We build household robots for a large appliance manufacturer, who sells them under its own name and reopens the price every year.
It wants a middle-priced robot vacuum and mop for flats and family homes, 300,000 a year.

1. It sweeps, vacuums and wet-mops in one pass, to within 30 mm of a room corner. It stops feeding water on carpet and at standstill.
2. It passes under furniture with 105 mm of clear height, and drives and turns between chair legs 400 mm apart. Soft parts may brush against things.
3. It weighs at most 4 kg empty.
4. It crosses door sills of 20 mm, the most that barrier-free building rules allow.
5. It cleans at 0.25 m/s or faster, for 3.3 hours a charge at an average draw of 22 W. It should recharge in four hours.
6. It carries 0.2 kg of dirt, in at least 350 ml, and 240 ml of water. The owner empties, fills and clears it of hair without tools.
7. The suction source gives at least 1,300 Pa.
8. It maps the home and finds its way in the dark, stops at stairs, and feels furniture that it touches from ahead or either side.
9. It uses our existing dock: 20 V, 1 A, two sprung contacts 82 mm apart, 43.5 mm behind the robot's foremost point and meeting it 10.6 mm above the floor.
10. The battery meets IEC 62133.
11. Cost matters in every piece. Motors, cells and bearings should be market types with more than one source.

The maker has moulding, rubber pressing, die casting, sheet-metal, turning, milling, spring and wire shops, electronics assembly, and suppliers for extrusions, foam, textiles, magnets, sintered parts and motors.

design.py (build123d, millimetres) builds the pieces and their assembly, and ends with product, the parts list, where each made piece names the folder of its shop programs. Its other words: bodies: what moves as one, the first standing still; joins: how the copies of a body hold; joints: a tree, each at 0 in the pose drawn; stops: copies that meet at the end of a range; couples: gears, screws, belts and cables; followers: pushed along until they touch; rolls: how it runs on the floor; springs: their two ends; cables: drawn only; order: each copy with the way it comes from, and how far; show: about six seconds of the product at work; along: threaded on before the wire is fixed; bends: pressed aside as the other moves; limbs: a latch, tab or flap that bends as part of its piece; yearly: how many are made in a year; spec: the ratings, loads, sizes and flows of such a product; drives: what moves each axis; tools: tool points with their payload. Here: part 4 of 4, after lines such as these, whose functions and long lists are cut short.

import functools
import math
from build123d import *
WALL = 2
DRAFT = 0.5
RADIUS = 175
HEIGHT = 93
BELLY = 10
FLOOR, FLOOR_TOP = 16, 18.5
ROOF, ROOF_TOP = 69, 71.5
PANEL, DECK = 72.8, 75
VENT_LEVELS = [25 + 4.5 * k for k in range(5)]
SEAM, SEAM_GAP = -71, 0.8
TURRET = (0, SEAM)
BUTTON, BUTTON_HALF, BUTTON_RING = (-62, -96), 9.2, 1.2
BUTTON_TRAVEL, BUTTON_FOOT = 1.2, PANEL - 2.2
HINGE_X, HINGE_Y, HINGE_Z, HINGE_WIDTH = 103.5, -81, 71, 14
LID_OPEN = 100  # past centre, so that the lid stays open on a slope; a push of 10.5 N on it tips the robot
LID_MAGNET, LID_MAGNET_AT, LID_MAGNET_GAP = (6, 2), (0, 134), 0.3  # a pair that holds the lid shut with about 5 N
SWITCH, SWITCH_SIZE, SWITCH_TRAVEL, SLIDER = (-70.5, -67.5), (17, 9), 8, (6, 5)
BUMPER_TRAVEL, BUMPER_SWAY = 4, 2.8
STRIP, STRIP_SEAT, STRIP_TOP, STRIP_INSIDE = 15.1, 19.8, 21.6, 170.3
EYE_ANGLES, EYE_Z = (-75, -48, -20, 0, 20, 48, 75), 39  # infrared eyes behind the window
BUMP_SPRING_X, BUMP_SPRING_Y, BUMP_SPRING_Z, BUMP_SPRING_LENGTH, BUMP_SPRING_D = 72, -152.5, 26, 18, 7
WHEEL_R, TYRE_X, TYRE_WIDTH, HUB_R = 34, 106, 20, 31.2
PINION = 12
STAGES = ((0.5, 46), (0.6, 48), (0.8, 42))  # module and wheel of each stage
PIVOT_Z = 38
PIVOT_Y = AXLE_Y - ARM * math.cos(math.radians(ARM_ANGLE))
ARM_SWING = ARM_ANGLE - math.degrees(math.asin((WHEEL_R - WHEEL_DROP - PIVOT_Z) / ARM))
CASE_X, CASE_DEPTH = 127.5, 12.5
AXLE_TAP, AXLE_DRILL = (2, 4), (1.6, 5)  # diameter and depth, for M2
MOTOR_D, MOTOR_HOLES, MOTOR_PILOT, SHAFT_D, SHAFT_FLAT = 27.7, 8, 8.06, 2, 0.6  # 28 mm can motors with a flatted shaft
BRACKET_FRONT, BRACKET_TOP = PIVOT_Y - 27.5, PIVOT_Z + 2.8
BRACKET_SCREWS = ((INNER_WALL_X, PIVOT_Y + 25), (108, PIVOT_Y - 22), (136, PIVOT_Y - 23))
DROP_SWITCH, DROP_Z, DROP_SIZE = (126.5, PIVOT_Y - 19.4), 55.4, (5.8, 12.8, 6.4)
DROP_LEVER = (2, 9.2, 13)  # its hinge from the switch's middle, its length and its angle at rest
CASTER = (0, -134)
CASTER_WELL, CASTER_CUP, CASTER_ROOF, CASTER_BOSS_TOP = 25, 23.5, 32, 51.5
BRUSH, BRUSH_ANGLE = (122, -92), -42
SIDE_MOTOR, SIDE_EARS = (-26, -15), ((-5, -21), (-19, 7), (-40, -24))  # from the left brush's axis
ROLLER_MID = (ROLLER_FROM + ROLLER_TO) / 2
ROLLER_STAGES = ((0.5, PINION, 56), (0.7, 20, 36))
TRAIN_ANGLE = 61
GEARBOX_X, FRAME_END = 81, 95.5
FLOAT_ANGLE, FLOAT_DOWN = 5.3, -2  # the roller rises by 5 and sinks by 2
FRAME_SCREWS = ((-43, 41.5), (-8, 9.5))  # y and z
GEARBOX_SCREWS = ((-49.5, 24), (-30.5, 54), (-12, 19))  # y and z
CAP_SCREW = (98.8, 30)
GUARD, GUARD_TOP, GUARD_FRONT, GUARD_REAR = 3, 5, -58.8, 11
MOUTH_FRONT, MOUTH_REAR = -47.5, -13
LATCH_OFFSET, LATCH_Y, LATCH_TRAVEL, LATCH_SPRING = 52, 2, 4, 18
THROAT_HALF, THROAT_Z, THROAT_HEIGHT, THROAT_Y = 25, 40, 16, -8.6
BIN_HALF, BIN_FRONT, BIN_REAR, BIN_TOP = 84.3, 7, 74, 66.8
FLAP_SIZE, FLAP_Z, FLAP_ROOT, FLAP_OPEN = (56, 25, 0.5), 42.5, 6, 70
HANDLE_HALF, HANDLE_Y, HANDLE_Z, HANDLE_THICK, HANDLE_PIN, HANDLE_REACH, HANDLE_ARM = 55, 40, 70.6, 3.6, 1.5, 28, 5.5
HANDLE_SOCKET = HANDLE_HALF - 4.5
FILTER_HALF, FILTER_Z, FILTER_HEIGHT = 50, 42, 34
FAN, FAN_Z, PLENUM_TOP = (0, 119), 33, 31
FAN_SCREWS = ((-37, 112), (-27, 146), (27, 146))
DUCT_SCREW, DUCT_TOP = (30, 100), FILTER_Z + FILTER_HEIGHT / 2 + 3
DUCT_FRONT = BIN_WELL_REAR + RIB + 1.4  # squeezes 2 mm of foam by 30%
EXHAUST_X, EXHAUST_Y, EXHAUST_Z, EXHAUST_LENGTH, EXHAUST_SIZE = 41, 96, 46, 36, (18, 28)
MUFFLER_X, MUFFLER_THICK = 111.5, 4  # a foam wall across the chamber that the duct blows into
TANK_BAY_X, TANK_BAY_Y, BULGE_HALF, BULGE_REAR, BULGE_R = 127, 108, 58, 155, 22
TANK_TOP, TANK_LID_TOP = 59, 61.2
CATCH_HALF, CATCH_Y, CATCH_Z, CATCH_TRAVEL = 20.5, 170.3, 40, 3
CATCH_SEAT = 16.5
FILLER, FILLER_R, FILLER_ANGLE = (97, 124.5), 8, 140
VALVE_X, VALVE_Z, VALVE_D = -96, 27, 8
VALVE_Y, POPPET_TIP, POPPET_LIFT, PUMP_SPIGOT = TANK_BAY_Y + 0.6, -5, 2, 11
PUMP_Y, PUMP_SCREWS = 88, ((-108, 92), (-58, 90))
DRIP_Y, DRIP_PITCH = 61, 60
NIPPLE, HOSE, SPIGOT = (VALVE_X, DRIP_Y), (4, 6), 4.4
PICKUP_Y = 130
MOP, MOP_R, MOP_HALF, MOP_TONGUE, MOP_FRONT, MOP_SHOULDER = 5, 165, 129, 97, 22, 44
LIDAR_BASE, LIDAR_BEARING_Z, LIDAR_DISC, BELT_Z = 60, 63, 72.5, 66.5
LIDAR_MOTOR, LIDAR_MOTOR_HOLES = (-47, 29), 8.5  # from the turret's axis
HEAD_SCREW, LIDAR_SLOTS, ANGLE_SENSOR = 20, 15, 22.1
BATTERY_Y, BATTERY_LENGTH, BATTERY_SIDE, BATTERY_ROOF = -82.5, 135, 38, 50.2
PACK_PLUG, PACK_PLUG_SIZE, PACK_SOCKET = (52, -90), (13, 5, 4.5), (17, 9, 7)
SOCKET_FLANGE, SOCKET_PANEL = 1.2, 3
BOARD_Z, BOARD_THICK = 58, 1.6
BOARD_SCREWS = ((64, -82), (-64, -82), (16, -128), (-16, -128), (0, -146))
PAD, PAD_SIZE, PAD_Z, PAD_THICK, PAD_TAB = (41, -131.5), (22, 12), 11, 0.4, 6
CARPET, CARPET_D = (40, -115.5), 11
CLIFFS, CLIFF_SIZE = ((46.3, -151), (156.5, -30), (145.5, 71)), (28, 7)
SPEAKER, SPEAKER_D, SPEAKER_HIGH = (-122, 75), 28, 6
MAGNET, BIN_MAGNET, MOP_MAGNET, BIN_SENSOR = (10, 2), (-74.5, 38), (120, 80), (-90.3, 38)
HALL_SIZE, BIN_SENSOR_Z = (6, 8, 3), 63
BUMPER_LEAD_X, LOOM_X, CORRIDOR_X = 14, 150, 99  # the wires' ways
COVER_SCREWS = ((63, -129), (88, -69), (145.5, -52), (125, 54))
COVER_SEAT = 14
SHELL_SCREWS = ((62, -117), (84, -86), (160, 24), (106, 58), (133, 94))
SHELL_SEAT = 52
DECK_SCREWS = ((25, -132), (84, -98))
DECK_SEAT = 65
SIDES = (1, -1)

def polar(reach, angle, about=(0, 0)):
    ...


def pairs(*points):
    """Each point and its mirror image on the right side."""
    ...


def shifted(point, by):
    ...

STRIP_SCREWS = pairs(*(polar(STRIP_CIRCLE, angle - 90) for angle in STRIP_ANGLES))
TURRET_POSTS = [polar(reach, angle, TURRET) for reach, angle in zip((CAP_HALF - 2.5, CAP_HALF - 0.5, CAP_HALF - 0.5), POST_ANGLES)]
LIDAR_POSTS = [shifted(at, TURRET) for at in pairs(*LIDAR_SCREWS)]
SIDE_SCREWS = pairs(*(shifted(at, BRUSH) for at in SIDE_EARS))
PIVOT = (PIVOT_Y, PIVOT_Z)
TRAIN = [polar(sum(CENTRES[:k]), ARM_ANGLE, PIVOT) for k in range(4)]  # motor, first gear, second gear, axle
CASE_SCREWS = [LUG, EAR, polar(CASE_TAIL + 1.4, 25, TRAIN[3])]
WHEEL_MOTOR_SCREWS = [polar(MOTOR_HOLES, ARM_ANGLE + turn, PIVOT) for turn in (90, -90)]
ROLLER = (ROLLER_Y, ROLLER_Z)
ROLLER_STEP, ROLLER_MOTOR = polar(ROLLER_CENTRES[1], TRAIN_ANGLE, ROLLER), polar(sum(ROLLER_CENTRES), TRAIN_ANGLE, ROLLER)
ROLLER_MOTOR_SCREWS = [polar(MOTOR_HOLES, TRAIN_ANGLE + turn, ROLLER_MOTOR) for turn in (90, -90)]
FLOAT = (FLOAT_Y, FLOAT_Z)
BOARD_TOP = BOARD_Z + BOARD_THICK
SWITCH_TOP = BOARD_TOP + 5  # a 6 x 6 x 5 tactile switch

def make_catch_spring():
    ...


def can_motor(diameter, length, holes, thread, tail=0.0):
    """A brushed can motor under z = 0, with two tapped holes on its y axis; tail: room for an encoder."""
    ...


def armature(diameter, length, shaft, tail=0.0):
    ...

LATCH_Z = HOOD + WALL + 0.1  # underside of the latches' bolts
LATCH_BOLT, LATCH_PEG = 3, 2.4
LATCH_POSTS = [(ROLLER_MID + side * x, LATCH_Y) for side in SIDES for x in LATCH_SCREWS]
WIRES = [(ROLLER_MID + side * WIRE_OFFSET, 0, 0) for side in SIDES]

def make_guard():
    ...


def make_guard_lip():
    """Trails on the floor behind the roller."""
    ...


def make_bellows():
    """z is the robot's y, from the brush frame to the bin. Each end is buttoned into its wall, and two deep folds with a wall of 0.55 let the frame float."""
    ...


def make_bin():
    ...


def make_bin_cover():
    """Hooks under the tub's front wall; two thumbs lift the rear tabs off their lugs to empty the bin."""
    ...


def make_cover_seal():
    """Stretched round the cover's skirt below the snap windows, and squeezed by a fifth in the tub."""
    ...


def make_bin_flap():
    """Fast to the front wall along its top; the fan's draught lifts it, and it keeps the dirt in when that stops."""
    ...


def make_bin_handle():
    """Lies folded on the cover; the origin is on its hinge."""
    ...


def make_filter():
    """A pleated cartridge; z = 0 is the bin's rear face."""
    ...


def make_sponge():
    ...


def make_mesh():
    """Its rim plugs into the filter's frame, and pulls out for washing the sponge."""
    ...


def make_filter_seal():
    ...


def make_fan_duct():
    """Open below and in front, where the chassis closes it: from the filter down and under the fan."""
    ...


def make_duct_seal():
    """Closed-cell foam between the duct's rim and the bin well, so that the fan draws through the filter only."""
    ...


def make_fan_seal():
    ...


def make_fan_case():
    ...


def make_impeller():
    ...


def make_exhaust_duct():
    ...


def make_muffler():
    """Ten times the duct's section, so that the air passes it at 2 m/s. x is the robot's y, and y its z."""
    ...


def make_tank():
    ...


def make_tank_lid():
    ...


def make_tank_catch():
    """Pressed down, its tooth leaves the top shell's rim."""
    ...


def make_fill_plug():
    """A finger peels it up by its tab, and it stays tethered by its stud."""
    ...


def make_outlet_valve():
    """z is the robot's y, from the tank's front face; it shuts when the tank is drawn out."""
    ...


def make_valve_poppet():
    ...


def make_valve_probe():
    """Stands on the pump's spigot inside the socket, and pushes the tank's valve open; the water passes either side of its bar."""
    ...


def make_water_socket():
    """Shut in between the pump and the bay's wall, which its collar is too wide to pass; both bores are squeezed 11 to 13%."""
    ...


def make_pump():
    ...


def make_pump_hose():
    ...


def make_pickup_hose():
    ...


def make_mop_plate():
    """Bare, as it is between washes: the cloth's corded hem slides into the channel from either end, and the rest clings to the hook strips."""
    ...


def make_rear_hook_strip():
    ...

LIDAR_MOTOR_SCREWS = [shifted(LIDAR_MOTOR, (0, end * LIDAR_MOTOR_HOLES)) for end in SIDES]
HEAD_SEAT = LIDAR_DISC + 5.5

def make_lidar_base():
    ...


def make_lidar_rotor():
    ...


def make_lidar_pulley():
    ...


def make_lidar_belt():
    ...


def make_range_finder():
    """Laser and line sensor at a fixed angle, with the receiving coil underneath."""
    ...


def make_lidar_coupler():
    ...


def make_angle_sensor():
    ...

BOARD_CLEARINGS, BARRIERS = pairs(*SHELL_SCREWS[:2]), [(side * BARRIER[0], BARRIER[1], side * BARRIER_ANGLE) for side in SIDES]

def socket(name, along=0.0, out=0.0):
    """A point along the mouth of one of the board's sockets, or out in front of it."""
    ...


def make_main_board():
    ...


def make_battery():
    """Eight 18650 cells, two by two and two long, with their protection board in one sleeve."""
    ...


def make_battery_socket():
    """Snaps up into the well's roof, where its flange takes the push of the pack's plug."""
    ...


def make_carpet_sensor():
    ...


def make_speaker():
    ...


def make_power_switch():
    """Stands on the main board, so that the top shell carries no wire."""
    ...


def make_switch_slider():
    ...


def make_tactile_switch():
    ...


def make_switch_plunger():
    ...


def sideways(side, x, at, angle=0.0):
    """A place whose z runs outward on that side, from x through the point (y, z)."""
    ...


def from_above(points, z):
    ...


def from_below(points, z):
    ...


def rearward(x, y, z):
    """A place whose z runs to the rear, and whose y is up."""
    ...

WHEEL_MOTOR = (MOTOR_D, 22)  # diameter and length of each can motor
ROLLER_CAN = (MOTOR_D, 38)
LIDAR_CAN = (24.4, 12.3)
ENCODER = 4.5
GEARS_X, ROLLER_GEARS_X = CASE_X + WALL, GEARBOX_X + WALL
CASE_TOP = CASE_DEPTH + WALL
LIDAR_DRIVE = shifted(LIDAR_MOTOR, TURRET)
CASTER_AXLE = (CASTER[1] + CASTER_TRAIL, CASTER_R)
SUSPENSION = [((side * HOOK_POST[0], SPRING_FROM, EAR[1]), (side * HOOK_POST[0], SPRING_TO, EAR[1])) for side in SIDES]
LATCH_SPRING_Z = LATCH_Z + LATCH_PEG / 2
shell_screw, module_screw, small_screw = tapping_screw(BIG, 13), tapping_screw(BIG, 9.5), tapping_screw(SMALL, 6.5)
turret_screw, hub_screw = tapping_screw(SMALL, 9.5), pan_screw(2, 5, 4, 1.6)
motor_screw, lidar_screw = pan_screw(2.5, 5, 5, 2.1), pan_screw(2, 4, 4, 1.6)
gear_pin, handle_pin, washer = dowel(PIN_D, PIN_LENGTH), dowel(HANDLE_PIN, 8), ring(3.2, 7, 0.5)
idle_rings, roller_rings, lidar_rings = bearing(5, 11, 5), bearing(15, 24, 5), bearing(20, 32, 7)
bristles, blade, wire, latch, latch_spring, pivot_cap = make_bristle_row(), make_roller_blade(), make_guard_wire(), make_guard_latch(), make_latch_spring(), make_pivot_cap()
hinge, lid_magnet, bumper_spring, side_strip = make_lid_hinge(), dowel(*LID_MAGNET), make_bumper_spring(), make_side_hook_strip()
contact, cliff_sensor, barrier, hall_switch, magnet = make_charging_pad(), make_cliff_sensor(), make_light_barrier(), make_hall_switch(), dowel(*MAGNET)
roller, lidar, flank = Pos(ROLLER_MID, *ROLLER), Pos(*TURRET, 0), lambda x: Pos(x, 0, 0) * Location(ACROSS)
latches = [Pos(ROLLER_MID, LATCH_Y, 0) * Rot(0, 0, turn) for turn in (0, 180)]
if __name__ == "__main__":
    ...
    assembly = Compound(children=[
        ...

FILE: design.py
        Pos() * make_guard(),  # Guard-1
        *[Pos(at) * wire for at in WIRES],  # Guard wire
        Pos(0, MOUTH_REAR, 0) * make_guard_lip(),  # Guard lip-1
        *[place * latch for place in latches],  # Guard latch
        *[place * Pos(1.5, 0, LATCH_SPRING_Z) * Rot(0, 90, 0) * latch_spring for place in latches],  # Latch spring
        *[place * washer for place in from_above(LATCH_POSTS, LATCH_Z + LATCH_BOLT + 0.2)],  # Latch washer
        *[place * small_screw for place in from_above(LATCH_POSTS, LATCH_Z + LATCH_BOLT + 0.7)],  # Latch screw
        *[Pos(*at, FLOOR - WALL) * pivot_cap for at in pairs(CAP_SCREW)],  # Pivot cap
        rearward(0, 0, THROAT_Z) * make_bellows(),  # Bellows-1
        Pos() * make_bin(),  # Bin-1
        Pos() * make_bin_cover(),  # Bin cover-1
        Pos() * make_cover_seal(),  # Cover seal-1
        Pos(0, BIN_FRONT + WALL, BIN_TOP) * Rot(DRAFT, 0, 0) * rearward(0, 0, FLAP_Z - BIN_TOP) * make_bin_flap(),  # Bin flap-1
        Pos(0, HANDLE_Y, HANDLE_Z) * make_bin_handle(),  # Bin handle-1
        *[sideways(side, HANDLE_SOCKET, (HANDLE_Y, HANDLE_Z)) * handle_pin for side in SIDES],  # Handle pin
        rearward(0, BIN_REAR, FILTER_Z) * make_filter(),  # Filter-1
        rearward(0, BIN_REAR - 11.5, FILTER_Z) * make_sponge(),  # Sponge-1
        rearward(0, BIN_REAR - 12, FILTER_Z) * make_mesh(),  # Mesh-1
        rearward(0, BIN_REAR + 1, FILTER_Z) * make_filter_seal(),  # Filter seal-1
        Pos() * make_fan_duct(),  # Fan duct-1
        Pos(0, DUCT_FRONT, FLOOR_TOP) * Rot(90 + DRAFT, 0, 0) * make_duct_seal(),  # Duct seal-1
        Pos(*FAN, PLENUM_TOP) * make_fan_seal(),  # Fan seal-1
        Pos() * make_fan_case(),  # Fan-1
        Pos(*FAN, 0) * make_impeller(),  # Impeller-1
        sideways(1, EXHAUST_X, (EXHAUST_Y, EXHAUST_Z)) * make_exhaust_duct(),  # Exhaust duct-1
        flank(MUFFLER_X) * make_muffler(),  # Muffler-1
        Pos() * make_tank(),  # Tank-1
        Pos() * make_tank_lid(),  # Tank lid-1
        rearward(0, 0, 0) * make_tank_catch(),  # Tank catch-1
        Pos(0, CATCH_Y, CATCH_SEAT) * make_catch_spring(),  # Catch spring-1
        Pos(*FILLER, TANK_LID_TOP - 2) * Rot(0, 0, FILLER_ANGLE) * make_fill_plug(),  # Fill plug-1
        rearward(VALVE_X, VALVE_Y, VALVE_Z) * make_outlet_valve(),  # Outlet valve-1
        rearward(VALVE_X, VALVE_Y, VALVE_Z) * make_valve_poppet(),  # Valve poppet-1
        rearward(VALVE_X, PUMP_Y + PUMP_SPIGOT, VALVE_Z) * make_valve_probe(),  # Valve probe-1
        rearward(VALVE_X, PUMP_Y + 8, VALVE_Z) * make_water_socket(),  # Water socket-1
        Pos() * make_pump(),  # Pump-1
        Pos() * make_pump_hose(),  # Pump hose-1
        Pos() * make_pickup_hose(),  # Pickup hose-1
        Pos() * make_mop_plate(),  # Mop plate-1
        Pos(0, 0, MOP - 1) * make_rear_hook_strip(),  # Rear hook strip-1
        *[place * side_strip for place in (Pos(0, 0, MOP - 1), Pos(0, 0, MOP) * Rot(0, 180, 0))],  # Side hook strip
        lidar * make_lidar_base(),  # Lidar base-1
        lidar * make_lidar_rotor(),  # Lidar rotor-1
        lidar * make_range_finder(),  # Range finder-1
        lidar * make_lidar_coupler(),  # Lidar coupler-1
        lidar * Pos(ANGLE_SENSOR, 0, 0) * make_angle_sensor(),  # Angle sensor-1
        Pos(*TURRET, LIDAR_BEARING_Z) * lidar_rings[0],  # Lidar bearing inner-1
        Pos(*TURRET, LIDAR_BEARING_Z) * lidar_rings[1],  # Lidar bearing outer-1
        Pos(*LIDAR_DRIVE, LIDAR_BASE) * can_motor(*LIDAR_CAN, LIDAR_MOTOR_HOLES, 2),  # Lidar motor-1
        Pos(*LIDAR_DRIVE, LIDAR_BASE) * armature(*LIDAR_CAN, BELT_Z + 2 - LIDAR_BASE),  # Lidar armature-1
        Pos(*LIDAR_DRIVE, BELT_Z) * make_lidar_pulley(),  # Lidar pulley-1
        Pos(*TURRET, BELT_Z) * make_lidar_belt(),  # Lidar belt-1
        Pos(0, 0, BOARD_Z) * make_main_board(),  # Main board-1
        *[Pos(x, y, BOARD_TOP) * Rot(0, 0, turn) * barrier for x, y, turn in BARRIERS],  # Light barrier
        Pos(*BUTTON, BOARD_TOP) * make_tactile_switch(),  # Tactile switch-1
        Pos(*BUTTON, BOARD_TOP) * make_switch_plunger(),  # Switch plunger-1
        Pos(*SWITCH, 0) * make_power_switch(),  # Power switch-1
        Pos(*SWITCH, 0) * make_switch_slider(),  # Switch slider-1
        Pos(0, BATTERY_Y, BELLY + WALL + BATTERY_SIDE / 2) * make_battery(),  # Battery-1
        Pos(*PACK_PLUG, BATTERY_ROOF) * make_battery_socket(),  # Battery socket-1
        *[Pos(*at, PAD_Z) * contact for at in pairs(PAD)],  # Charging pad
        *[Pos(x, y, FLOOR_TOP) * Rot(0, 0, math.degrees(math.atan2(y, x)) + 90) * cliff_sensor for x, y in pairs(*CLIFFS)],  # Cliff sensor
        Pos(*CARPET, 0) * make_carpet_sensor(),  # Carpet sensor-1
        Pos(*SPEAKER, FLOOR_TOP) * make_speaker(),  # Speaker-1
        *[place * magnet for place in (Pos(*BIN_MAGNET, BIN_TOP - MAGNET[1]), Pos(*MOP_MAGNET, MOP + WALL))],  # Magnet
        *[Pos(*LID_MAGNET_AT, PANEL - LID_MAGNET[1] - k * (LID_MAGNET[1] + LID_MAGNET_GAP)) * lid_magnet for k in (0, 1)],  # Lid magnet
        *[place * hall_switch for place in (Pos(*BIN_SENSOR, BIN_SENSOR_Z), Pos(*MOP_MAGNET, FLOOR_TOP))],  # Hall switch
        *[place * shell_screw for place in from_below(pairs(*SHELL_SCREWS), SHELL_SEAT)],  # Shell screw
        *[place * module_screw for place in from_below(pairs(*COVER_SCREWS), COVER_SEAT)],  # Cover screw
        *[place * module_screw for place in from_above(pairs(*BRACKET_SCREWS), BRACKET_TOP)],  # Bracket screw
        *[place * module_screw for place in from_above(SIDE_SCREWS, FLOOR_TOP + 7.5 + WALL)],  # Brush drive screw
        *[place * module_screw for place in from_above(FAN_SCREWS, FAN_Z + WALL)],  # Fan screw
        *[place * small_screw for place in from_above([*pairs(DUCT_SCREW), *PUMP_SCREWS], FLOOR_TOP + WALL)],  # Floor screw
        *[place * small_screw for place in from_above(BOARD_SCREWS, BOARD_TOP)],  # Board screw
        *[place * small_screw for place in from_above(LIDAR_POSTS, LIDAR_BASE + WALL)],  # Lidar screw
        *[place * small_screw for place in from_above(pairs((HEAD_SCREW, SEAM)), HEAD_SEAT + WALL)],  # Head screw
        *[place * small_screw for place in from_below(pairs(*DECK_SCREWS), DECK_SEAT)],  # Deck screw
        *[place * small_screw for place in from_below(STRIP_SCREWS, STRIP_SEAT)],  # Strip screw
        *[place * small_screw for place in from_below(pairs(CAP_SCREW), FLOOR - WALL)],  # Cap screw
        *[place * turret_screw for place in from_below(TURRET_POSTS, ROOF)],  # Turret screw
        *[sideways(side, CASE_X + CASE_TOP, at) * small_screw for side in SIDES for at in CASE_SCREWS],  # Case screw
        *[sideways(1, GEARBOX_X + CASE_TOP, at) * small_screw for at in GEARBOX_SCREWS],  # Gearbox screw
        *[sideways(1, ROLLER_GEARS_X, at) * small_screw for at in FRAME_SCREWS],  # Frame screw
        *[sideways(side, GEARS_X, at) * motor_screw for side in SIDES for at in WHEEL_MOTOR_SCREWS],  # Motor screw
        *[sideways(1, ROLLER_GEARS_X, at) * motor_screw for at in ROLLER_MOTOR_SCREWS],  # Motor screw
        *[lidar * place * lidar_screw for place in from_above(LIDAR_MOTOR_SCREWS, LIDAR_BASE + WALL)],  # Lidar motor screw
    ])


# The product

def made(name, material, finish, **more):
    return {name: {"folder": name.lower().replace(" ", "_"), "material": material, "finish": finish, **more}}


def bought(name, what, finish=None, grams=None, **more):
    return {name: {"bought": what, **({"finish": finish, "grams": grams} if finish else {}), **more}}


def motor(name, rotor, what, grams, holes, thread, pitch):
    threads = [{"male": False, "d": thread, "pitch": pitch, "from": [0, end * holes, 0], "to": [0, end * holes, -3.5]} for end in SIDES]
    return bought(name, what, "zinc steel", grams[0], threads=threads) | bought(rotor, what, "copper", grams[1])


def copies(name, *numbers):
    return [f"{name}-{k}" for k in numbers]


def first(name, count):
    return copies(name, *range(1, count + 1))


def put(names, way=None, travel=60, **more):
    return {"put": [names] if isinstance(names, str) else names, **({"from": way, "travel": travel} if way else {}), **more}


def group(name, *steps):
    return {"group": name, "steps": list(steps)}


def hinge_joint(name, on, at, axis, **more):
    return {"name": name, "type": "hinge", "on": on, "moves": name, "at": list(at), "axis": axis, **more}


def slide_joint(name, on, at, axis, travel, **more):
    return {"name": name, "type": "slide", "on": on, "moves": name, "at": list(at), "axis": axis, "range": [0, travel], **more}


def stop(joint, at, *between):
    return {"joint": joint, "at": at, "between": list(between)}


def mesh_of(follows, drive, ratio, *between):
    return {"follows": follows, "drive": drive, "ratio": -ratio, "between": list(between)}


X, Y, Z, NX, NY, NZ = [1, 0, 0], [0, 1, 0], [0, 0, 1], [-1, 0, 0], [0, -1, 0], [0, 0, -1]
GREY, GLOSS, BLACK, WHITE, ACETAL = "#3b3b3f plastic", "#333337 plastic", "#1c1c1e plastic", "#e8e6dc plastic", "acetal (POM)"
HANDS = (("left", "Left", 1, 1), ("right", "Right", -1, 2))

pieces = {}
for entry in (
    made("Chassis", "ABS", "#303034 plastic"), made("Bottom cover", "ABS", "#303034 plastic"), made("Top shell", "ABS", GREY), made("Deck panel", "ABS", GLOSS), made("Lid", "ABS", GLOSS),
    made("Lid hinge", "ABS", GREY), made("Turret cover", "PC-ABS", GREY), made("Badge", "PC-ABS", "#47474b plastic"), made("Light guide", "PC", "#d8d8dc plastic"), made("Button", "PC", GLOSS),
    made("Cleaning tool", "ABS", "#6c6c72 plastic"), made("Bumper", "ABS", GREY), made("Bumper window", "PC", "#0e0e10 plastic"), made("Bumper strip", "ABS", GREY),
    *(made(f"{name} spring", "stainless steel 304", "stainless steel") for name in ("Bumper", "Suspension", "Latch", "Catch")),
    *(made(f"{hand} {name}", "ABS", BLACK) for hand in ("Left", "Right") for name in ("gear case", "gear cover", "wheel bracket")),
    made("Pinion", "PA6", WHITE), made("First gear", ACETAL, WHITE), made("Second gear", "PA6", WHITE), made("Axle gear", ACETAL, WHITE), made("Step gear", ACETAL, WHITE), made("Roller gear", "PA6", WHITE),
    made("Axle", "stainless steel 304", "stainless steel", threads=[{"male": False, "d": AXLE_TAP[0], "pitch": 0.4, "from": [0, 0, 0], "to": [0, 0, AXLE_TAP[1]]}]),
    made("Wheel hub", "ABS", BLACK), made("Tyre", "TPE", "#a9a9a4 plastic"),
    made("Caster cup", ACETAL, BLACK), made("Caster bush", "PA6", WHITE), made("Caster roller", "PA6", WHITE), made("Caster stem", "stainless steel 304", "stainless steel"),
    made("Left brush hub", "PP", "#5d6b35 plastic", folder="brush_hub"), made("Right brush hub", "PP", "#5e2c3c plastic", folder="brush_hub"), made("Brush arms", "TPE", "#2c2c30 plastic"),
    made("Brush frame", "ABS", BLACK), made("Idle cap", ACETAL, BLACK), made("Roller gear case", "ABS", "#303034 plastic"), made("Roller gear cover", "ABS", "#303034 plastic"),
    made("Roller core", "ABS", "#e0a410 plastic"), made("Roller blade", "rubber NBR", "#4a4a4e plastic"), made("Guard", "ABS", "#303034 plastic"), made("Guard wire", "stainless steel 304", "stainless steel"),
    made("Guard lip", "rubber NBR", "black rubber"), made("Guard latch", ACETAL, "#96969c plastic"), made("Pivot cap", ACETAL, BLACK), made("Bellows", "silicone", "black rubber"),
    made("Bin", "PC", "clear"), made("Bin cover", "PC", "clear"), made("Cover seal", "silicone", "#6c6c72 plastic"), made("Bin flap", "rubber NBR", "black rubber"), made("Bin handle", "ABS", "#6c6c72 plastic"), made("Sponge", "foam", "#222224 plastic"), made("Filter seal", "foam", "#222224 plastic"),
    made("Fan duct", "ABS", BLACK), made("Duct seal", "foam", "#222224 plastic"), made("Fan seal", "foam", "#222224 plastic"), made("Exhaust duct", "ABS", BLACK), made("Muffler", "foam", "#222224 plastic"),
    made("Tank", "PC", "#2b3340 plastic"), made("Tank lid", "PC", "#2b3340 plastic"), made("Tank catch", "ABS", "#77777c plastic"), made("Fill plug", "silicone", "#2f55c8 plastic"), made("Water socket", "silicone", "#d8d8dc plastic"),
    made("Valve probe", ACETAL, WHITE), made("Drip rail", "ABS", "#303034 plastic"), made("Mop plate", "ABS", "#9c9ca2 plastic"), made("Rear hook strip", "fabric", "#55555a plastic"), made("Side hook strip", "fabric", "#55555a plastic"),
    made("Lidar base", "PC-ABS", BLACK), made("Lidar rotor", "PC-ABS", BLACK), made("Lidar pulley", ACETAL, WHITE),
    made("Main board", "FR4", "#1d6b3a plastic"), made("Charging pad", "brass C260", "nickel", set=True),
    motor("Wheel motor", "Wheel armature", "brushed DC motor 28 x 22, 14.4 V 4 W, with Hall encoder", (36, 20), MOTOR_HOLES, 2.5, 0.45),
    motor("Roller motor", "Roller armature", "brushed DC motor 28 x 38, 14.4 V 10 W", (48, 28), MOTOR_HOLES, 2.5, 0.45),
    motor("Lidar motor", "Lidar armature", "brushed DC motor 300, 5 V 0.5 W", (14, 8), LIDAR_MOTOR_HOLES, 2, 0.4),
    *(bought(f"{hand} brush {part}", f"side brush gear motor 50:1, {hand.lower()} hand, 14.4 V 1 W", finish, grams) for hand in ("Left", "Right") for part, finish, grams in (("drive", BLACK, 44), ("shaft", "#55555a plastic", 3))),
    *(bought(name, "brushless fan motor 14.4 V 25 W in its volute, 1500 Pa, with driver and speed output", finish, grams) for name, finish, grams in (("Fan", BLACK, 105), ("Impeller", WHITE, 30))),
    bought("Pump", "diaphragm water pump 5 V 0.5 W, 4 ml/min", WHITE, 28),
    *(bought(name, "self-closing water valve 5 mm, opened by a push of 2 mm on its sprung poppet", WHITE, grams, material="ABS") for name, grams in (("Outlet valve", 0.9), ("Valve poppet", 0.1))),
    bought("Battery", "lithium-ion pack 4S2P 18650, 14.4 V 5200 mAh, with protection board and thermistor", "#2a62b8 plastic", 400),
    bought("Battery socket", "five-pole snap-in blade connector 30 V 8 A", WHITE, 2),
    bought("Range finder", "laser triangulation range finder 5 V 1 W, with receiving coil", "#0e0e10 plastic", 55), bought("Lidar coupler", "rotary coil coupler 5 V with optical data link", "copper", 8),
    bought("Angle sensor", "slotted photo-interrupter 3.3 V", BLACK, 1), bought("Light barrier", "slotted photo-interrupter 3.3 V, 8 mm gap", BLACK, 0.8),
    bought("Lidar belt", "round belt 1.5 x 200", "black rubber", 0.5, material="rubber"),  # stretched 9%
    bought("Cliff sensor", "snap-in infrared cliff sensor 3.3 V, with socket", "#4a4048 plastic", 4), bought("Carpet sensor", "snap-in ultrasonic carpet sensor 3.3 V, with socket", "#4a4a38 plastic", 3),
    bought("Infrared strip", "flexible strip of seven infrared obstacle and dock sensors 3.3 V", "#a8681c plastic", 12), bought("Speaker", "speaker 28 mm, 8 ohm 1 W", BLACK, 8),
    *(bought(f"{name} hose", "silicone hose 4 x 6", "#d8d8dc plastic", grams, material="silicone", tube=HOSE[1]) for name, grams in (("Pump", 1.5), ("Pickup", 0.5))),
    bought("Magnet", "MAGNET 10x2"), bought("Lid magnet", "MAGNET 6x2"), bought("Hall switch", "Hall switch 3.3 V, 1.5 mT, on its carrier", "green paint", 0.5),
    bought("Drop switch", "lever microswitch 30 V 0.1 A", BLACK, 1), bought("Drop lever", "lever microswitch 30 V 0.1 A", "stainless steel", 0.1, material="stainless steel 304"),
    *(bought(name, "slide switch for boards, 30 V 6 A", finish, grams) for name, finish, grams in (("Power switch", BLACK, 3.5), ("Switch slider", "#c0281e plastic", 0.5))),
    *(bought(name, "soft tactile switch 6 x 6 x 5, 12 V 50 mA, makes at 0.6 of 1.2 mm", BLACK, 0.2) for name in ("Tactile switch", "Switch plunger")),
    bought("Filter", "pleated filter cartridge 100 x 34", "#f0f0ec plastic", 16, material="ABS"), bought("Mesh", "nylon pre-filter mesh on its rim", "#c8c8c8 plastic", 1.8, material="PA6"),
    bought("Tuft", "tuft of nylon bristles", "#56565a plastic", 0.3, material="PA6", flexible=True), bought("Bristle row", "strip of nylon bristles", "#39393d plastic", 2, material="PA6"),
    bought("Bush", "sintered bronze bush 5 x 8 x 4", "bronze", 0.8, material="sintered bronze"),
    *(bought(f"{name} bearing {part}", f"BEARING {size}") for name, size in (("Idle", 685), ("Roller", 6802), ("Lidar", 6804)) for part in ("inner", "outer")),
    bought("Handle pin", "pin 1.5 x 8, knurled at one end", "stainless steel", 0.1, material="stainless steel 304"), bought("Caster axle", "ISO2338 3x30"),
    bought("Gear pin", "ISO2338 2x14"), bought("Caster clip", "DIN6799 3.2"), bought("Latch washer", "ISO7089 M3"),
    bought("Shell screw", "TAPPING 2.9x13"), bought("Turret screw", "TAPPING 2.2x9.5"),
    bought("Motor screw", "ISO7045 M2.5x5"), bought("Lidar motor screw", "ISO7045 M2x4"), bought("Hub screw", "ISO7045 M2x5"),  # these three are driven with a thread locker
    *(bought(f"{name} screw", "TAPPING 2.9x9.5") for name in ("Cover", "Bracket", "Brush drive", "Fan")),
    *(bought(f"{name} screw", "TAPPING 2.2x6.5") for name in ("Floor", "Board", "Lidar", "Head", "Deck", "Strip", "Cap", "Case", "Gearbox", "Frame", "Latch")),
):
    pieces |= entry

# Roller, guard, side brushes, bin cover, filter, fill plug and mop plate come off by hand; each stands in the body that it works with
bodies = {
    "frame": ["Chassis-1"],
    "lid": ["Lid-1", *first("Lid hinge", 2), "Lid magnet-1"],
    "button": ["Button-1"],
    "switch plunger": ["Switch plunger-1"],
    "power switch": ["Switch slider-1"],
    "bumper": ["Bumper-1", "Bumper window-1", "Bumper strip-1", "Infrared strip-1", *first("Strip screw", 6)],
    "caster": ["Caster cup-1", "Caster axle-1", "Caster stem-1", "Caster clip-1"],
    "caster roller": ["Caster roller-1"],
    "float": ["Brush frame-1", "Idle cap-1", "Idle bearing inner-1", "Roller gear case-1", "Roller gear cover-1", "Roller motor-1", "Roller bearing outer-1", "Gear pin-5", *copies("Motor screw", 5, 6),
              *first("Gearbox screw", 3), *first("Frame screw", 2), "Guard-1", *first("Guard wire", 2), "Guard lip-1", *first("Latch washer", 4), *first("Latch screw", 4), *first("Latch spring", 2)],
    "roller": ["Roller core-1", *first("Bristle row", 2), *first("Roller blade", 2), "Roller gear-1", "Roller bearing inner-1", "Idle bearing outer-1"],
    "roller step gear": ["Step gear-1"],
    "roller motor": ["Roller armature-1", "Pinion-3"],
    "lidar": ["Lidar rotor-1", "Range finder-1", "Lidar bearing outer-1", *first("Head screw", 2)],
    "lidar motor": ["Lidar armature-1", "Lidar pulley-1"],
    "fan": ["Impeller-1"],
    "bin": ["Bin-1", "Bin cover-1", "Cover seal-1", "Bin flap-1", "Filter-1", "Sponge-1", "Mesh-1", "Filter seal-1", "Magnet-1"],
    "bin handle": ["Bin handle-1", *first("Handle pin", 2)],
    "tank": ["Tank-1", "Tank lid-1", "Catch spring-1", "Fill plug-1", "Outlet valve-1", "Pickup hose-1", "Mop plate-1", "Magnet-2", "Rear hook strip-1", *first("Side hook strip", 2)],
    "tank catch": ["Tank catch-1"],
    "valve poppet": ["Valve poppet-1"],
}
joins = [
    *([name, "Lid-1", "weld"] for name in first("Lid hinge", 2)), ["Badge-1", "Turret cover-1", "glue"], ["Light guide-1", "Deck panel-1", "glue"], ["Lid magnet-1", "Lid-1", "glue"], ["Lid magnet-2", "Top shell-1", "glue"],
    ["Cleaning tool-1", "Top shell-1", "snap"], ["Bumper window-1", "Bumper-1", "glue"], ["Infrared strip-1", "Bumper-1", "glue"],
    *([name, "Chassis-1", "snap"] for name in (*first("Cliff sensor", 6), "Carpet sensor-1", "Speaker-1", "Battery socket-1", "Caster bush-1")), ["Drip rail-1", "Chassis-1", "weld"],
    *([name, "Chassis-1", "stake"] for name in first("Charging pad", 2)),
    *([name, "Main board-1", "solder"] for name in (*first("Light barrier", 2), "Tactile switch-1", "Power switch-1")),
    ["Caster stem-1", "Caster cup-1", "press"], ["Caster axle-1", "Caster cup-1", "snap"],
    ["Idle bearing inner-1", "Idle cap-1", "press"], ["Idle bearing outer-1", "Roller core-1", "press"], ["Roller bearing outer-1", "Roller gear case-1", "press"], ["Roller bearing inner-1", "Roller gear-1", "press"],
    *(["Gear pin-5", f"Roller gear {half}-1", "press"] for half in ("case", "cover")), ["Pinion-3", "Roller armature-1", "press"], *([name, "Roller core-1", "glue"] for name in (*first("Bristle row", 2), *first("Roller blade", 2))),
    ["Guard-1", "Brush frame-1", "snap"], *(["Guard-1", name, "overmould"] for name in first("Guard wire", 2)), ["Guard lip-1", "Guard-1", "glue"],
    ["Bin cover-1", "Bin-1", "snap"], *([name, "Bin handle-1", "press"] for name in first("Handle pin", 2)), ["Filter-1", "Bin-1", "press"], ["Mesh-1", "Filter-1", "press"], ["Filter seal-1", "Filter-1", "glue"],
    ["Cover seal-1", "Bin cover-1", "press"], ["Bin flap-1", "Bin-1", "glue"], ["Valve probe-1", "Water socket-1", "press"],
    ["Fan seal-1", "Fan duct-1", "glue"], ["Duct seal-1", "Fan duct-1", "glue"], ["Exhaust duct-1", "Fan-1", "glue"], ["Water socket-1", "Pump-1", "press"],
    ["Tank lid-1", "Tank-1", "weld"], ["Fill plug-1", "Tank lid-1", "press"], ["Outlet valve-1", "Tank-1", "glue"], ["Mop plate-1", "Tank-1", "snap"],
    *([name, "Mop plate-1", "glue"] for name in ("Rear hook strip-1", *first("Side hook strip", 2))),
    ["Pump hose-1", "Pump-1", "press"], ["Pump hose-1", "Chassis-1", "press"], ["Pickup hose-1", "Outlet valve-1", "press"],
    ["Magnet-1", "Bin cover-1", "glue"], ["Magnet-2", "Mop plate-1", "glue"], *([name, "Chassis-1", "glue"] for name in first("Hall switch", 2)),
    ["Lidar bearing inner-1", "Lidar base-1", "press"], ["Lidar bearing outer-1", "Lidar rotor-1", "press"], ["Lidar coupler-1", "Lidar base-1", "glue"], ["Angle sensor-1", "Lidar base-1", "glue"], ["Lidar pulley-1", "Lidar armature-1", "press"],
]
joints = [
    hinge_joint("lid", "frame", (0, HINGE_Y, HINGE_Z), X, range=[0, LID_OPEN], holds_by="hand"),
    slide_joint("button", "frame", (*BUTTON, DECK), NZ, BUTTON_TRAVEL, holds_by="hand"),  # the switch's own spring brings it back
    slide_joint("switch plunger", "frame", (*BUTTON, SWITCH_TOP), NZ, BUTTON_TRAVEL, holds_by=["Tactile switch-1", "Switch plunger-1"]),
    slide_joint("power switch", "frame", (*SWITCH, ROOF_TOP), X, SWITCH_TRAVEL, holds_by=["Power switch-1", "Switch slider-1"], after={"lid": LID_OPEN}),
    slide_joint("bumper", "frame", (0, -RADIUS, EYE_Z), Y, BUMPER_TRAVEL),  # its windows also let it go 2.8 to either side, and rock
    hinge_joint("caster", "frame", (*CASTER, CASTER_ROOF), Z),
    hinge_joint("caster roller", "caster", (0, *CASTER_AXLE), X),
    hinge_joint("float", "frame", (0, *FLOAT), NX, range=[FLOAT_DOWN, FLOAT_ANGLE], holds_by="load", lifted=True),  # the floor carries the roller
    hinge_joint("roller", "float", (ROLLER_MID, *ROLLER), X),
    hinge_joint("roller step gear", "float", (ROLLER_GEARS_X + 5, *ROLLER_STEP), X),
    hinge_joint("roller motor", "float", (GEARBOX_X, *ROLLER_MOTOR), X),
    hinge_joint("lidar", "frame", (*TURRET, BELT_Z), Z),
    hinge_joint("lidar motor", "frame", (*LIDAR_DRIVE, LIDAR_BASE), Z),
    hinge_joint("fan", "frame", (*FAN, FAN_Z + 20), Z),
    slide_joint("bin", "frame", (0, HANDLE_Y, BIN_TOP), Z, 60, comes_out=True, after={"lid": LID_OPEN}, holds_by="hand"),
    hinge_joint("bin handle", "bin", (0, HANDLE_Y, HANDLE_Z), X, range=[0, 180], after={"lid": LID_OPEN}),
    slide_joint("tank", "frame", (0, BULGE_REAR, TANK_TOP), Y, 160, comes_out=True, after={"tank catch": CATCH_TRAVEL}, holds_by=["Tank catch-1", "Top shell-1"]),
    slide_joint("tank catch", "tank", (0, CATCH_Y, CATCH_Z), NZ, CATCH_TRAVEL),
    slide_joint("valve poppet", "tank", (VALVE_X, VALVE_Y, VALVE_Z), NY, POPPET_LIFT, holds_by=["Outlet valve-1", "Valve poppet-1"]),
]
stops = [
    stop("lid", 0, "Lid-1", "Top shell-1"), *(stop("lid", LID_OPEN, name, "Top shell-1") for name in first("Lid hinge", 2)),
    stop("button", 0, "Button-1", "Light guide-1"), stop("button", BUTTON_TRAVEL, "Button-1", "Top shell-1"),
    *(stop("bumper", at, "Bumper-1", "Chassis-1") for at in (0, BUMPER_TRAVEL)), stop("float", FLOAT_DOWN, "Brush frame-1", "Bottom cover-1"), stop("float", FLOAT_ANGLE, "Brush frame-1", "Chassis-1"),
    stop("bin", 0, "Bin-1", "Chassis-1"), stop("bin handle", 0, "Bin handle-1", "Bin cover-1"), stop("bin handle", 180, "Bin handle-1", "Bin cover-1"), stop("tank", 0, "Tank lid-1", "Chassis-1"),
    stop("tank catch", 0, "Tank catch-1", "Tank lid-1"), stop("tank catch", CATCH_TRAVEL, "Tank catch-1", "Tank-1"), *(stop("power switch", at, "Switch slider-1", "Power switch-1") for at in (0, SWITCH_TRAVEL)),
]
ROLLER_RATIOS = [wheel / small for _, small, wheel in ROLLER_STAGES]
couples = [
    mesh_of("roller step gear", "roller", ROLLER_RATIOS[1], "Step gear-1", "Roller gear-1"), mesh_of("roller motor", "roller step gear", ROLLER_RATIOS[0], "Pinion-3", "Step gear-1"),
    {"follows": "lidar motor", "drive": "lidar", "between": ["Lidar pulley-1", "Lidar rotor-1"], "belt": "Lidar belt-1"},
]
springs = [{"copy": "Catch spring-1", "from": ["tank", [0, CATCH_Y, CATCH_SEAT]], "to": ["tank catch", [0, CATCH_Y, CATCH_Z]]}]

drives = [
    {"joint": "roller", "by": ["Roller motor-1", "Roller armature-1"], "rated": 0.05, "peak": 0.2, "speed": 7200},
    {"joint": "lidar", "by": ["Lidar motor-1", "Lidar armature-1"], "rated": 0.003, "peak": 0.009, "speed": 1800},
    {"joint": "fan", "by": ["Fan-1", "Impeller-1"], "rated": 0.009, "peak": 0.02, "speed": 108000},
]
followers = [{"joint": "switch plunger", "between": ["Switch plunger-1", "Button-1"], "toward": -1}, {"joint": "valve poppet", "between": ["Valve poppet-1", "Valve probe-1"], "toward": 1}]
modules = []

for hand, Hand, side, k in HANDS:
    outward, inward, x = [side, 0, 0], [-side, 0, 0], side * CASE_X
    case, cover, bracket = (f"{Hand} {name}-1" for name in ("gear case", "gear cover", "wheel bracket"))
    pins, bushes, motor_screws = (copies(name, 2 * k - 1, 2 * k) for name in ("Gear pin", "Bush", "Motor screw"))
    case_screws, tufts = (copies(name, 3 * k - 2, 3 * k - 1, 3 * k) for name in ("Case screw", "Tuft"))
    bodies |= {
        f"{hand} arm": [case, cover, f"Wheel motor-{k}", *pins, *bushes, *motor_screws, *case_screws],
        f"{hand} wheel": [f"{name}-{k}" for name in ("Tyre", "Wheel hub", "Hub screw", "Axle", "Axle gear")],
        f"{hand} second gear": [f"Second gear-{k}"],
        f"{hand} first gear": [f"First gear-{k}"],
        f"{hand} motor": [f"Wheel armature-{k}", f"Pinion-{k}"],
        f"{hand} brush": [f"{Hand} brush shaft-1", f"{Hand} brush hub-1", f"Brush arms-{k}", *tufts],
        f"{hand} latch": [f"Guard latch-{k}"],
        f"{hand} drop lever": [f"Drop lever-{k}"],
    }
    joins += [
        *([pin, half, "press"] for pin in pins for half in (case, cover)), [bushes[0], case, "press"], [bushes[1], cover, "press"], [f"Pinion-{k}", f"Wheel armature-{k}", "press"],
        [f"Axle gear-{k}", f"Axle-{k}", "press"], [f"Tyre-{k}", f"Wheel hub-{k}", "overmould"], [f"Drop switch-{k}", bracket, "glue"],
        [f"{Hand} brush hub-1", f"{Hand} brush shaft-1", "snap"], *([f"Brush arms-{k}", name, "overmould"] for name in (f"{Hand} brush hub-1", *tufts)),
    ]
    joints += [
        hinge_joint(f"{hand} arm", "frame", (x, *PIVOT), NX, range=[0, ARM_SWING], lifted=True),
        hinge_joint(f"{hand} wheel", f"{hand} arm", (side * (TYRE_X + TYRE_WIDTH / 2), *TRAIN[3]), X),
        *(hinge_joint(f"{hand} {name}", f"{hand} arm", (side * (GEARS_X + 3), *at), X) for name, at in zip(("motor", "first gear", "second gear"), TRAIN)),
        hinge_joint(f"{hand} brush", "frame", (side * BRUSH[0], BRUSH[1], FLOOR), [0, 0, -side]),
        slide_joint(f"{hand} latch", "float", (ROLLER_MID + side * LATCH_OFFSET, LATCH_Y, LATCH_Z), inward, LATCH_TRAVEL),
        hinge_joint(f"{hand} drop lever", "frame", (side * DROP_SWITCH[0], DROP_SWITCH[1] + DROP_LEVER[0], DROP_Z), X, range=[0, DROP_LEVER[2]], holds_by=[f"Drop switch-{k}", f"Drop lever-{k}"]),
    ]
    stops += [stop(f"{hand} arm", 0, case, "Top shell-1"), stop(f"{hand} arm", ARM_SWING, case, bracket), *(stop(f"{hand} latch", at, f"Guard latch-{k}", "Guard-1") for at in (0, LATCH_TRAVEL))]
    followers += [{"joint": f"{hand} drop lever", "between": [f"Drop lever-{k}", case], "toward": -1}]
    couples += [
        mesh_of(f"{hand} second gear", f"{hand} wheel", STAGES[2][1] / PINION, f"Second gear-{k}", f"Axle gear-{k}"),
        mesh_of(f"{hand} first gear", f"{hand} second gear", STAGES[1][1] / PINION, f"First gear-{k}", f"Second gear-{k}"),
        mesh_of(f"{hand} motor", f"{hand} first gear", STAGES[0][1] / PINION, f"Pinion-{k}", f"First gear-{k}"),
    ]
    springs += [
        {"copy": f"Suspension spring-{k}", "from": [f"{hand} arm", SUSPENSION[k - 1][0]], "to": ["frame", SUSPENSION[k - 1][1]]},
        {"copy": f"Bumper spring-{k}", "from": ["bumper", [side * BUMP_SPRING_X, BUMP_SPRING_Y, BUMP_SPRING_Z]], "to": ["frame", [side * BUMP_SPRING_X, BUMP_SPRING_Y + BUMP_SPRING_LENGTH, BUMP_SPRING_Z]]},
        {"copy": f"Latch spring-{k}", "from": ["float", [ROLLER_MID + side * 1.5, LATCH_Y, LATCH_SPRING_Z]], "to": [f"{hand} latch", [ROLLER_MID + side * (1.5 + LATCH_SPRING), LATCH_Y, LATCH_SPRING_Z]]},
    ]
    drives += [
        {"joint": f"{hand} wheel", "by": [f"Wheel motor-{k}", f"Wheel armature-{k}"], "rated": 0.15, "peak": 0.5, "speed": 505},
        {"joint": f"{hand} brush", "by": [f"{Hand} brush drive-1", f"{Hand} brush shaft-1"], "rated": 0.03, "peak": 0.1, "speed": 900},
    ]
    modules += [
        group(f"{hand} axle", put(f"Axle-{k}"), put(f"Axle gear-{k}", outward, 20)),
        group(f"{hand} cover", put(cover), put(bushes[1], inward, 10)),
        group(f"{hand} wheel", put(f"Wheel hub-{k}"), put(f"Tyre-{k}", inward, 25)),
        group(f"{hand} module", put(case), put(bushes[0], inward, 30), put([f"Wheel motor-{k}", f"Wheel armature-{k}"], inward, 40), put(motor_screws, outward, 20), put(f"Pinion-{k}", outward, 20), put(pins, outward, 20),
              put(f"First gear-{k}", outward, 20), put(f"@{hand} axle", outward, 40), put(f"Second gear-{k}", outward, 20), put(f"@{hand} cover", outward, 20), put(case_screws, outward, 20), put(f"@{hand} wheel", inward, 40),
              put(f"Hub screw-{k}", inward, 20)),
        group(f"{hand} bracket", put(bracket), put([f"Drop switch-{k}", f"Drop lever-{k}"], Z, 30)),
        group(f"{hand} brush", put(f"{Hand} brush hub-1"), put(tufts, NZ, 20), put(f"Brush arms-{k}", Z, 20)),
    ]

order = [
    *modules,
    group("caster roller", put("Caster roller-1"), put("Caster axle-1", X, 30)),
    group("caster", put("Caster cup-1"), put("Caster stem-1", NZ, 50), put("Caster bush-1", Z, 25), put("Caster clip-1", NX, 8), put("@caster roller", NZ, 30)),
    group("roller", put("Roller core-1"), *(put(name, [0, *polar(1, TRAIN_ANGLE + turn)], 20) for name, turn in zip((*first("Bristle row", 2), *first("Roller blade", 2)), (90, 270, 180, 0))),
          put(["Idle bearing inner-1", "Idle bearing outer-1"], NX, 15), put("Idle cap-1", NX, 15)),
    group("roller drive", put("Roller gear case-1"), put(["Roller bearing inner-1", "Roller bearing outer-1"], NX, 15), put(["Roller motor-1", "Roller armature-1"], NX, 20), put(copies("Motor screw", 5, 6), X, 20),
          put("Pinion-3", X, 20), put("Gear pin-5", X, 20), put("Roller gear-1", X, 30), put("Step gear-1", X, 20)),
    group("guard", put(first("Guard wire", 2)), put("Guard-1", Z, 20), put("Guard lip-1", NZ, 10)),
    group("roller module", put("Brush frame-1"), put("@roller", NZ, 50), put("@roller drive", X, 50), put(first("Frame screw", 2), X, 20), put("Roller gear cover-1", X, 20), put(first("Gearbox screw", 3), X, 20),
          put("@guard", NZ, 25), *(put(first(name, count), Z, 20) for name, count in (("Guard latch", 2), ("Latch spring", 2), ("Latch washer", 4), ("Latch screw", 4)))),
    group("lidar rotor", put("Lidar rotor-1"), put(["Lidar bearing inner-1", "Lidar bearing outer-1"], NZ, 15), put("Range finder-1", Z, 20), put(first("Head screw", 2), Z, 25)),
    group("lidar", put("Lidar base-1"), put(["Lidar coupler-1", "Angle sensor-1"], NZ, 20), put(["Lidar motor-1", "Lidar armature-1"], NZ, 20), put(first("Lidar motor screw", 2), Z, 20), put("Lidar pulley-1", Z, 10),
          put("@lidar rotor", Z, 20), put("Lidar belt-1", in_place="wound")),
    group("board", put("Main board-1"), put([*first("Light barrier", 2), "Tactile switch-1", "Switch plunger-1", "Power switch-1", "Switch slider-1"], Z, 15)),
    group("duct", put("Fan duct-1"), put("Duct seal-1", NY, 10), put("Fan seal-1", Z, 10)),
    group("socket", put("Water socket-1"), put("Valve probe-1", Y, 15)),
    group("pump", put("Pump-1"), put("@socket", Y, 15)),
    group("fan", put(["Fan-1", "Impeller-1"]), put("Exhaust duct-1", X, 10)),
    group("filter", put("Filter-1"), put("Sponge-1", NY, 10), put("Mesh-1", NY, 10), put("Filter seal-1", Y, 10)),
    group("bin cover", put("Bin cover-1"), put(["Magnet-1", "Cover seal-1"], NZ, 15), put("Bin handle-1", Z, 10), put("Handle pin-1", X, 12), put("Handle pin-2", NX, 12)),
    group("bin", put("Bin-1"), put("Bin flap-1", path=[[0, 5, 0], [0, 0, 45]]), put("@filter", Y, 20), put("@bin cover", Z, 15)),
    group("tank", put("Tank-1"), put(["Outlet valve-1", "Valve poppet-1"], NY, 20), put("Pickup hose-1", in_place="threaded"), put("Catch spring-1", Z, 55), put("Tank catch-1", Z, 30), put("Tank lid-1", Z, 15), put("Fill plug-1", Z, 10)),
    group("mop", put("Mop plate-1"), put("Magnet-2", Z, 10), put(["Rear hook strip-1", *first("Side hook strip", 2)], NZ, 10)),
    group("bumper", put("Bumper-1"), put("Bumper window-1", NZ, 45), put("Infrared strip-1", Y, 200), put(first("Bumper spring", 2), Y, 20)),
    group("deck", put("Deck panel-1"), put("Light guide-1", NZ, 10)),
    group("lid", put("Lid-1"), put([*first("Lid hinge", 2), "Lid magnet-1"], NZ, 20)),
    group("top", put("Top shell-1"), put(["Lid magnet-2", "Cleaning tool-1", "Button-1", "Turret cover-1"], Z, 20), put(first("Turret screw", 3), NZ, 30), put("Badge-1", Z, 10), put("@lid", Z, 40), put("@deck", Z, 30), put(first("Deck screw", 4), NZ, 30)),
    put("Chassis-1"), put("Drip rail-1", NZ, 15),
    put([*first("Cliff sensor", 6), "Carpet sensor-1", "Speaker-1", *first("Hall switch", 2), "Muffler-1"], Z, 70), put(first("Charging pad", 2), NZ, 15), put("Battery socket-1", NZ, 50), put("@caster", NZ, 50),
    put("@left module", Z, 80), put("@right module", Z, 80), put("@left bracket", Z), put("@right bracket", Z), put(first("Bracket screw", 6), Z), put(first("Suspension spring", 2), Z, 20),
    put(["Left brush drive-1", "Left brush shaft-1"], Z, 70), put(["Right brush drive-1", "Right brush shaft-1"], Z, 70), put(first("Brush drive screw", 6), Z),
    put("@roller module", NZ, 70), put(first("Pivot cap", 2), NZ, 20), put(first("Cap screw", 2), NZ, 20), put("Bellows-1", Z, 50),
    put("@duct", Z), put("@pump", Z), put(first("Floor screw", 4), Z), put("Pump hose-1", Z), put("@fan", Z), put(first("Fan screw", 3), Z),
    put("@board", Z, 30), put(first("Board screw", 5), Z, 30), put("@lidar", Z, 40), put(first("Lidar screw", 4), Z, 40),
    put("@bumper", Z, 70), put("Bumper strip-1", NZ, 30), put(first("Strip screw", 6), NZ, 30), put("@bin", Z), put("@tank", Y, 80),
    put("@top", Z, 50), put(first("Shell screw", 10), NZ), put("Battery-1", NZ), put("Bottom cover-1", NZ, 30), put(first("Cover screw", 8), NZ, 30),
    put("@left brush", NZ, 20), put("@right brush", NZ, 20), put("@mop", NZ, 20),
]


def lead(d, finish, *corners, ends_on="frame"):
    """A cable through these corners, each rounded to a radius of 8 diameters, or less where its runs are short; its last run belongs to the body that it ends on."""
    points = [Vector(*corner) for corner in corners]
    runs = [b - a for a, b in zip(points, points[1:])]
    room = [run.length * (0.95 if k in (0, len(runs) - 1) else 0.48) for k, run in enumerate(runs)]
    through = [("frame", points[0], runs[0])]
    for k, (before, after) in enumerate(zip(runs, runs[1:]), 1):
        cut, body = min(room[k - 1], room[k], 8 * d * math.tan(math.radians(before.get_angle(after)) / 2)), ends_on if k == len(runs) - 1 else "frame"
        through += [("frame", points[k] - before.normalized() * cut, before), (body, points[k] + after.normalized() * cut, after)]
    through.append((ends_on, points[-1], runs[-1]))
    return {"d": d, "finish": finish, "through": [[body, [round(v, 2) for v in at], [round(v, 3) for v in way.normalized()]] for body, at, way in through]}


def from_socket(name, along, out, drop_to=None):
    """Out of a socket, and down to that height."""
    corner = socket(name, along, out)
    return [socket(name, along), corner, *([(*corner[:2], drop_to)] if drop_to else [])]


def pair(d, *corners, **more):
    """A red and a black wire side by side."""
    return [lead(d, finish, *(Vector(*corner) + Vector(1, 1, 1) * end * 0.4 * d for corner in corners), **more) for finish, end in zip((RED, DARK), SIDES)]


def down_onto(at, z, above):
    return [(*at, above), (*at, z)]


RED, DARK, SIGNAL, LOOM = "#c0281e plastic", BLACK, "#e0c020 plastic", "#8a8a90 plastic"
CLIFF_TOP, PACK_LEAD_Z = FLOOR_TOP + 15, BATTERY_ROOF + SOCKET_PANEL + 1.4
ROLLER_TAGS = [(GEARBOX_X - ROLLER_CAN[1] - 1, y - 1, z) for y, z in (polar(end * 9, TRAIN_ANGLE, ROLLER_MOTOR) for end in SIDES)]
LIDAR_TAG_Z, BRUSH_TAG_Z = LIDAR_BASE - LIDAR_CAN[1] - 1, FLOOR_TOP + 31.5

# Rails
#   14.4 V: the pack (16.8 V full, 6 A at the peak), through its socket, fuse F1 and the power switch, which cuts every drive.
#   20 V, 1 A: the dock's pads, on the only three-way plug, through the board's charger chip (1 A by its shunt, then 16.75 V) into the pack. It needs no controller, so it
#   also wakes a flat pack; the controller can only stop it, by the thermistor on the battery plug.
#   5 V, 3 A: step-down converter U1, for lidar, pump and amplifier. 3.3 V, 0.8 A: regulator U2, for controller, mapping computer and sensors.
# Drivers and inputs
#   Wheel motors and their encoders: bridges U5 and U6, limited to 0.6 A (0.5 N m at the wheel), on the two wheel cables.
#   Roller (2 A) and side brushes (0.4 A): low-side switches with shunts, each motor on a red and a black wire. The roller has the only plug of 3 mm pitch, so that no brush motor gets its 2 A.
#   Fan (1.8 A): its own driver, with 14.4 V, speed command and speed signal in the fan cable.
#   Lidar motor, coupler (its 5 V is switched off at rest) and angle sensor, and the bin's Hall switch: the lidar socket. Pump and speaker: the right flank's socket.
#   Wheel-drop switches, four cliff sensors and the mop's Hall switch: the flank sockets. Front cliff and carpet sensors: the nose sockets.
#   Infrared strip: the bumper's flat cable. Power switch, button and bumper barriers stand on the board. Drop, cliff and bumper stop the drives.
# A grey cable holds all the cores of its sensor and plugs into it, and each Hall switch has a third wire beside its pair
cables = [
    *(lead(1.3, finish, *from_socket("battery", along, 9, PACK_LEAD_Z), (PACK_PLUG[0] + along, PACK_PLUG[1] + PACK_SOCKET[1] / 2, PACK_LEAD_Z))
      for finish, along in ((RED, 5), (RED, 2.5), (SIGNAL, 0), (DARK, -2.5), (DARK, -5))),
    lead(1.4, RED, *from_socket("pads", 2, 8, 42), *down_onto(shifted(PAD, (9.5, 0)), PAD_Z + WALL + PAD_THICK, 36)),
    lead(1.4, DARK, *from_socket("pads", -2, 8, 42), (34, CARPET[1], 42), (-30, CARPET[1], 42), *down_onto((-PAD[0] - 9.5, PAD[1]), PAD_Z + WALL + PAD_THICK, 38)),
    *(lead(1.4, finish, *from_socket("roller", 1.5 * end, 18 + 2 * end), (tag[0], -36, max(tag[2], 48)), tag, ends_on="float") for end, finish, tag in zip(SIDES, (RED, DARK), ROLLER_TAGS)),
    *pair(1.4, *from_socket("fan", -2, 16), (CORRIDOR_X, -42, 62.5), (CORRIDOR_X, EXHAUST_Y + 3, 62.5), (27.5, EXHAUST_Y + 3, 62.5), (*polar(15, -25, FAN), 62.5)),
    lead(1.6, SIGNAL, *from_socket("fan", 2, 12), (CORRIDOR_X, -46, 65.5), (CORRIDOR_X, EXHAUST_Y - 1, 65.5), (25, EXHAUST_Y - 1, 62.5), (*polar(15, -50, FAN), 62.5)),
    lead(1, RED, *from_socket("lidar", 2, 5, LIDAR_TAG_Z), (LIDAR_DRIVE[0] - 9.5, LIDAR_DRIVE[1] - 0.8, LIDAR_TAG_Z)),
    lead(1, DARK, *from_socket("lidar", 0.5, 4, LIDAR_TAG_Z), (LIDAR_DRIVE[0] + 8.2, LIDAR_DRIVE[1] - 0.5, LIDAR_TAG_Z)),
    *(lead(1.1, LOOM, *from_socket("lidar", along, 5, z), (x - 8, SEAM + 3, z), (x, SEAM, LIDAR_BASE - 1.2)) for along, x, z in ((-2.5, -6, 54.4), (-1, 22, 53.2))),
    *pair(0.8, *from_socket("lidar", 3.5, 12), (BIN_SENSOR[0], -30, ROOF - 1.5), (BIN_SENSOR[0], BIN_SENSOR[1] - 14, ROOF - 1.5), *down_onto(BIN_SENSOR, BIN_SENSOR_Z + HALL_SIZE[2], ROOF - 1.2)),
    lead(1.4, LOOM, *from_socket("left nose", -2, 8, 46), *down_onto(CARPET, FLOOR_TOP + 4, 46)),
    lead(0.6, "#a8681c plastic", *from_socket("bumper", 0, 18.4, EYE_Z + 7), ends_on="bumper"),
    *pair(0.8, *from_socket("left flank", 3, 30), (LOOM_X, -58, 52), (LOOM_X, 62, 52), *down_onto(MOP_MAGNET, FLOOR_TOP + HALL_SIZE[2], 44)),
    *pair(0.8, *from_socket("right flank", 2, 30), (-LOOM_X, -58, 52), (-LOOM_X, 62, 52), *down_onto(SPEAKER, FLOOR_TOP + 4.5, 46)),
    *pair(0.8, *from_socket("right flank", 4, 28), (-LOOM_X, -58, 50), (-LOOM_X, 66, 50), (VALVE_X - 16, PUMP_Y + 10, 50), *down_onto((VALVE_X + 29, PUMP_Y), VALVE_Z + 7.7, 50)),
]
for hand, _, side, _ in HANDS:
    front, middle, rear = ((side * x, y) for x, y in CLIFFS)
    motor_x, motor_y = shifted(SIDE_MOTOR, BRUSH)
    cables += [
        *pair(1.1, *from_socket(f"{hand} wheel", -2.5, 13, PIVOT_Z + 2), (side * (CASE_X - WHEEL_MOTOR[1] - ENCODER), PIVOT_Y - 9, PIVOT_Z + 2), ends_on=f"{hand} arm"),
        lead(1.6, LOOM, *from_socket(f"{hand} wheel", 2, 9, PIVOT_Z + 7), (side * (CASE_X - WHEEL_MOTOR[1] - ENCODER), PIVOT_Y - 6, PIVOT_Z + 7), ends_on=f"{hand} arm"),
        *pair(0.8, *from_socket(f"{hand} flank", -4, 14), *((side * DROP_SWITCH[0], DROP_SWITCH[1] - ahead, DROP_Z + 4.5) for ahead in (19, DROP_SIZE[1] / 2))),
        lead(1.4, LOOM, *from_socket(f"{hand} flank", -2, 31), (side * LOOM_X, -58, 57), *down_onto(middle, CLIFF_TOP, 52)),
        lead(1.4, LOOM, *from_socket(f"{hand} flank", 0, 31), (side * LOOM_X, -58, 54.5), (side * LOOM_X, 50, 54.5), *down_onto(rear, CLIFF_TOP, 50)),
        lead(1.4, LOOM, *from_socket(f"{hand} nose", 1, 8), *down_onto(front, CLIFF_TOP, 46)),
        lead(1.1, RED, *from_socket(f"{hand} brush", -1, 5, BRUSH_TAG_Z), (side * (motor_x - 0.8), motor_y - 8.6, BRUSH_TAG_Z)),
        lead(1.1, DARK, *from_socket(f"{hand} brush", 1, 5, BRUSH_TAG_Z), (side * (motor_x - 11), motor_y + 4, BRUSH_TAG_Z), (side * (motor_x - 1), motor_y + 8, BRUSH_TAG_Z)),
    ]

RUN = {"lidar": 1440, "fan": 3600, "roller": 2160, "left brush": 720, "right brush": 720}
running = lambda turns: {joint: angle * turns for joint, angle in RUN.items()}

product = {
    "name": "Robot vacuum and mop",
    "yearly": 300000,
    "pieces": pieces,
    "bodies": bodies,
    "joins": joins,
    "joints": joints,
    "stops": stops,
    "couples": couples,
    "followers": followers,
    "springs": springs,
    "limbs": [{"name": "bin flap", "of": "Bin flap-1", "box": [[-FLAP_SIZE[0], -FLAP_SIZE[1], -1], [FLAP_SIZE[0], FLAP_SIZE[1] / 2 - FLAP_ROOT, 2]],
               "at": [0, BIN_FRONT + WALL + FLAP_SIZE[2], FLAP_Z + FLAP_SIZE[1] / 2 - FLAP_ROOT], "axis": X, "range": [0, FLAP_OPEN]}],
    "drives": drives,
    # The tufts also brush past a dropped wheel
    "bends": [["Bellows-1", "Brush frame-1"], *([name, other] for name in first("Tuft", 6) for other in ("Guard-1", "Brush frame-1")),
              *([name, other] for name in first("Tuft", 3) for other in ("Roller gear case-1", "Roller gear cover-1"))],
    "rolls": {"along": NY, "wheels": [["left wheel", "Tyre-1"], ["right wheel", "Tyre-2"], ["caster roller", "Caster roller-1"]]},
    "tools": [{"on": "Bin-1", "at": [0, HANDLE_Y, FILTER_Z], "payload_kg": 0.2}, {"on": "Tank-1", "at": [0, BULGE_REAR - BULGE_R, FILTER_Z], "payload_kg": 0.24}],
    "cables": cables,
    "order": order,
    "show": [
        {"move": {"roll": 350, **running(1)}, "seconds": 2, "steady": True},
        {"move": {"bumper": BUMPER_TRAVEL, "float": FLOAT_ANGLE, **running(1.25)}, "seconds": 0.4, "steady": True},
        {"move": {"roll": 150, "bumper": 0, "float": 0, **running(2)}, "seconds": 1.4, "steady": True},
        {"move": {"lid": LID_OPEN}, "seconds": 1},
        {"move": {"bin handle": 90, "bin": 55}, "seconds": 0.8},
        {"move": {"bin handle": 0, "bin": 0}, "seconds": 0.6},
        {"move": {"lid": 0}, "seconds": 0.8},
    ],
    "spec": {
        "size": [None, None, HEIGHT], "volts": 14.4, "watts": 22, "run_hours": 3.3,
        "grams": 3200,
        "flows": [
            {"of": "air", "in": [ROLLER_MID, MOUTH_FRONT + 1.5, GUARD + 1], "out": [math.sqrt((RADIUS - 1) ** 2 - DRIP_Y ** 2), DRIP_Y, VENT_LEVELS[2]], "open": {"bin flap": FLAP_OPEN}},
            {"of": "water", "in": [VALVE_X, PICKUP_Y, BELLY + WALL + 2.5], "out": [0, DRIP_Y, BELLY + 1]},
        ],
    },
}
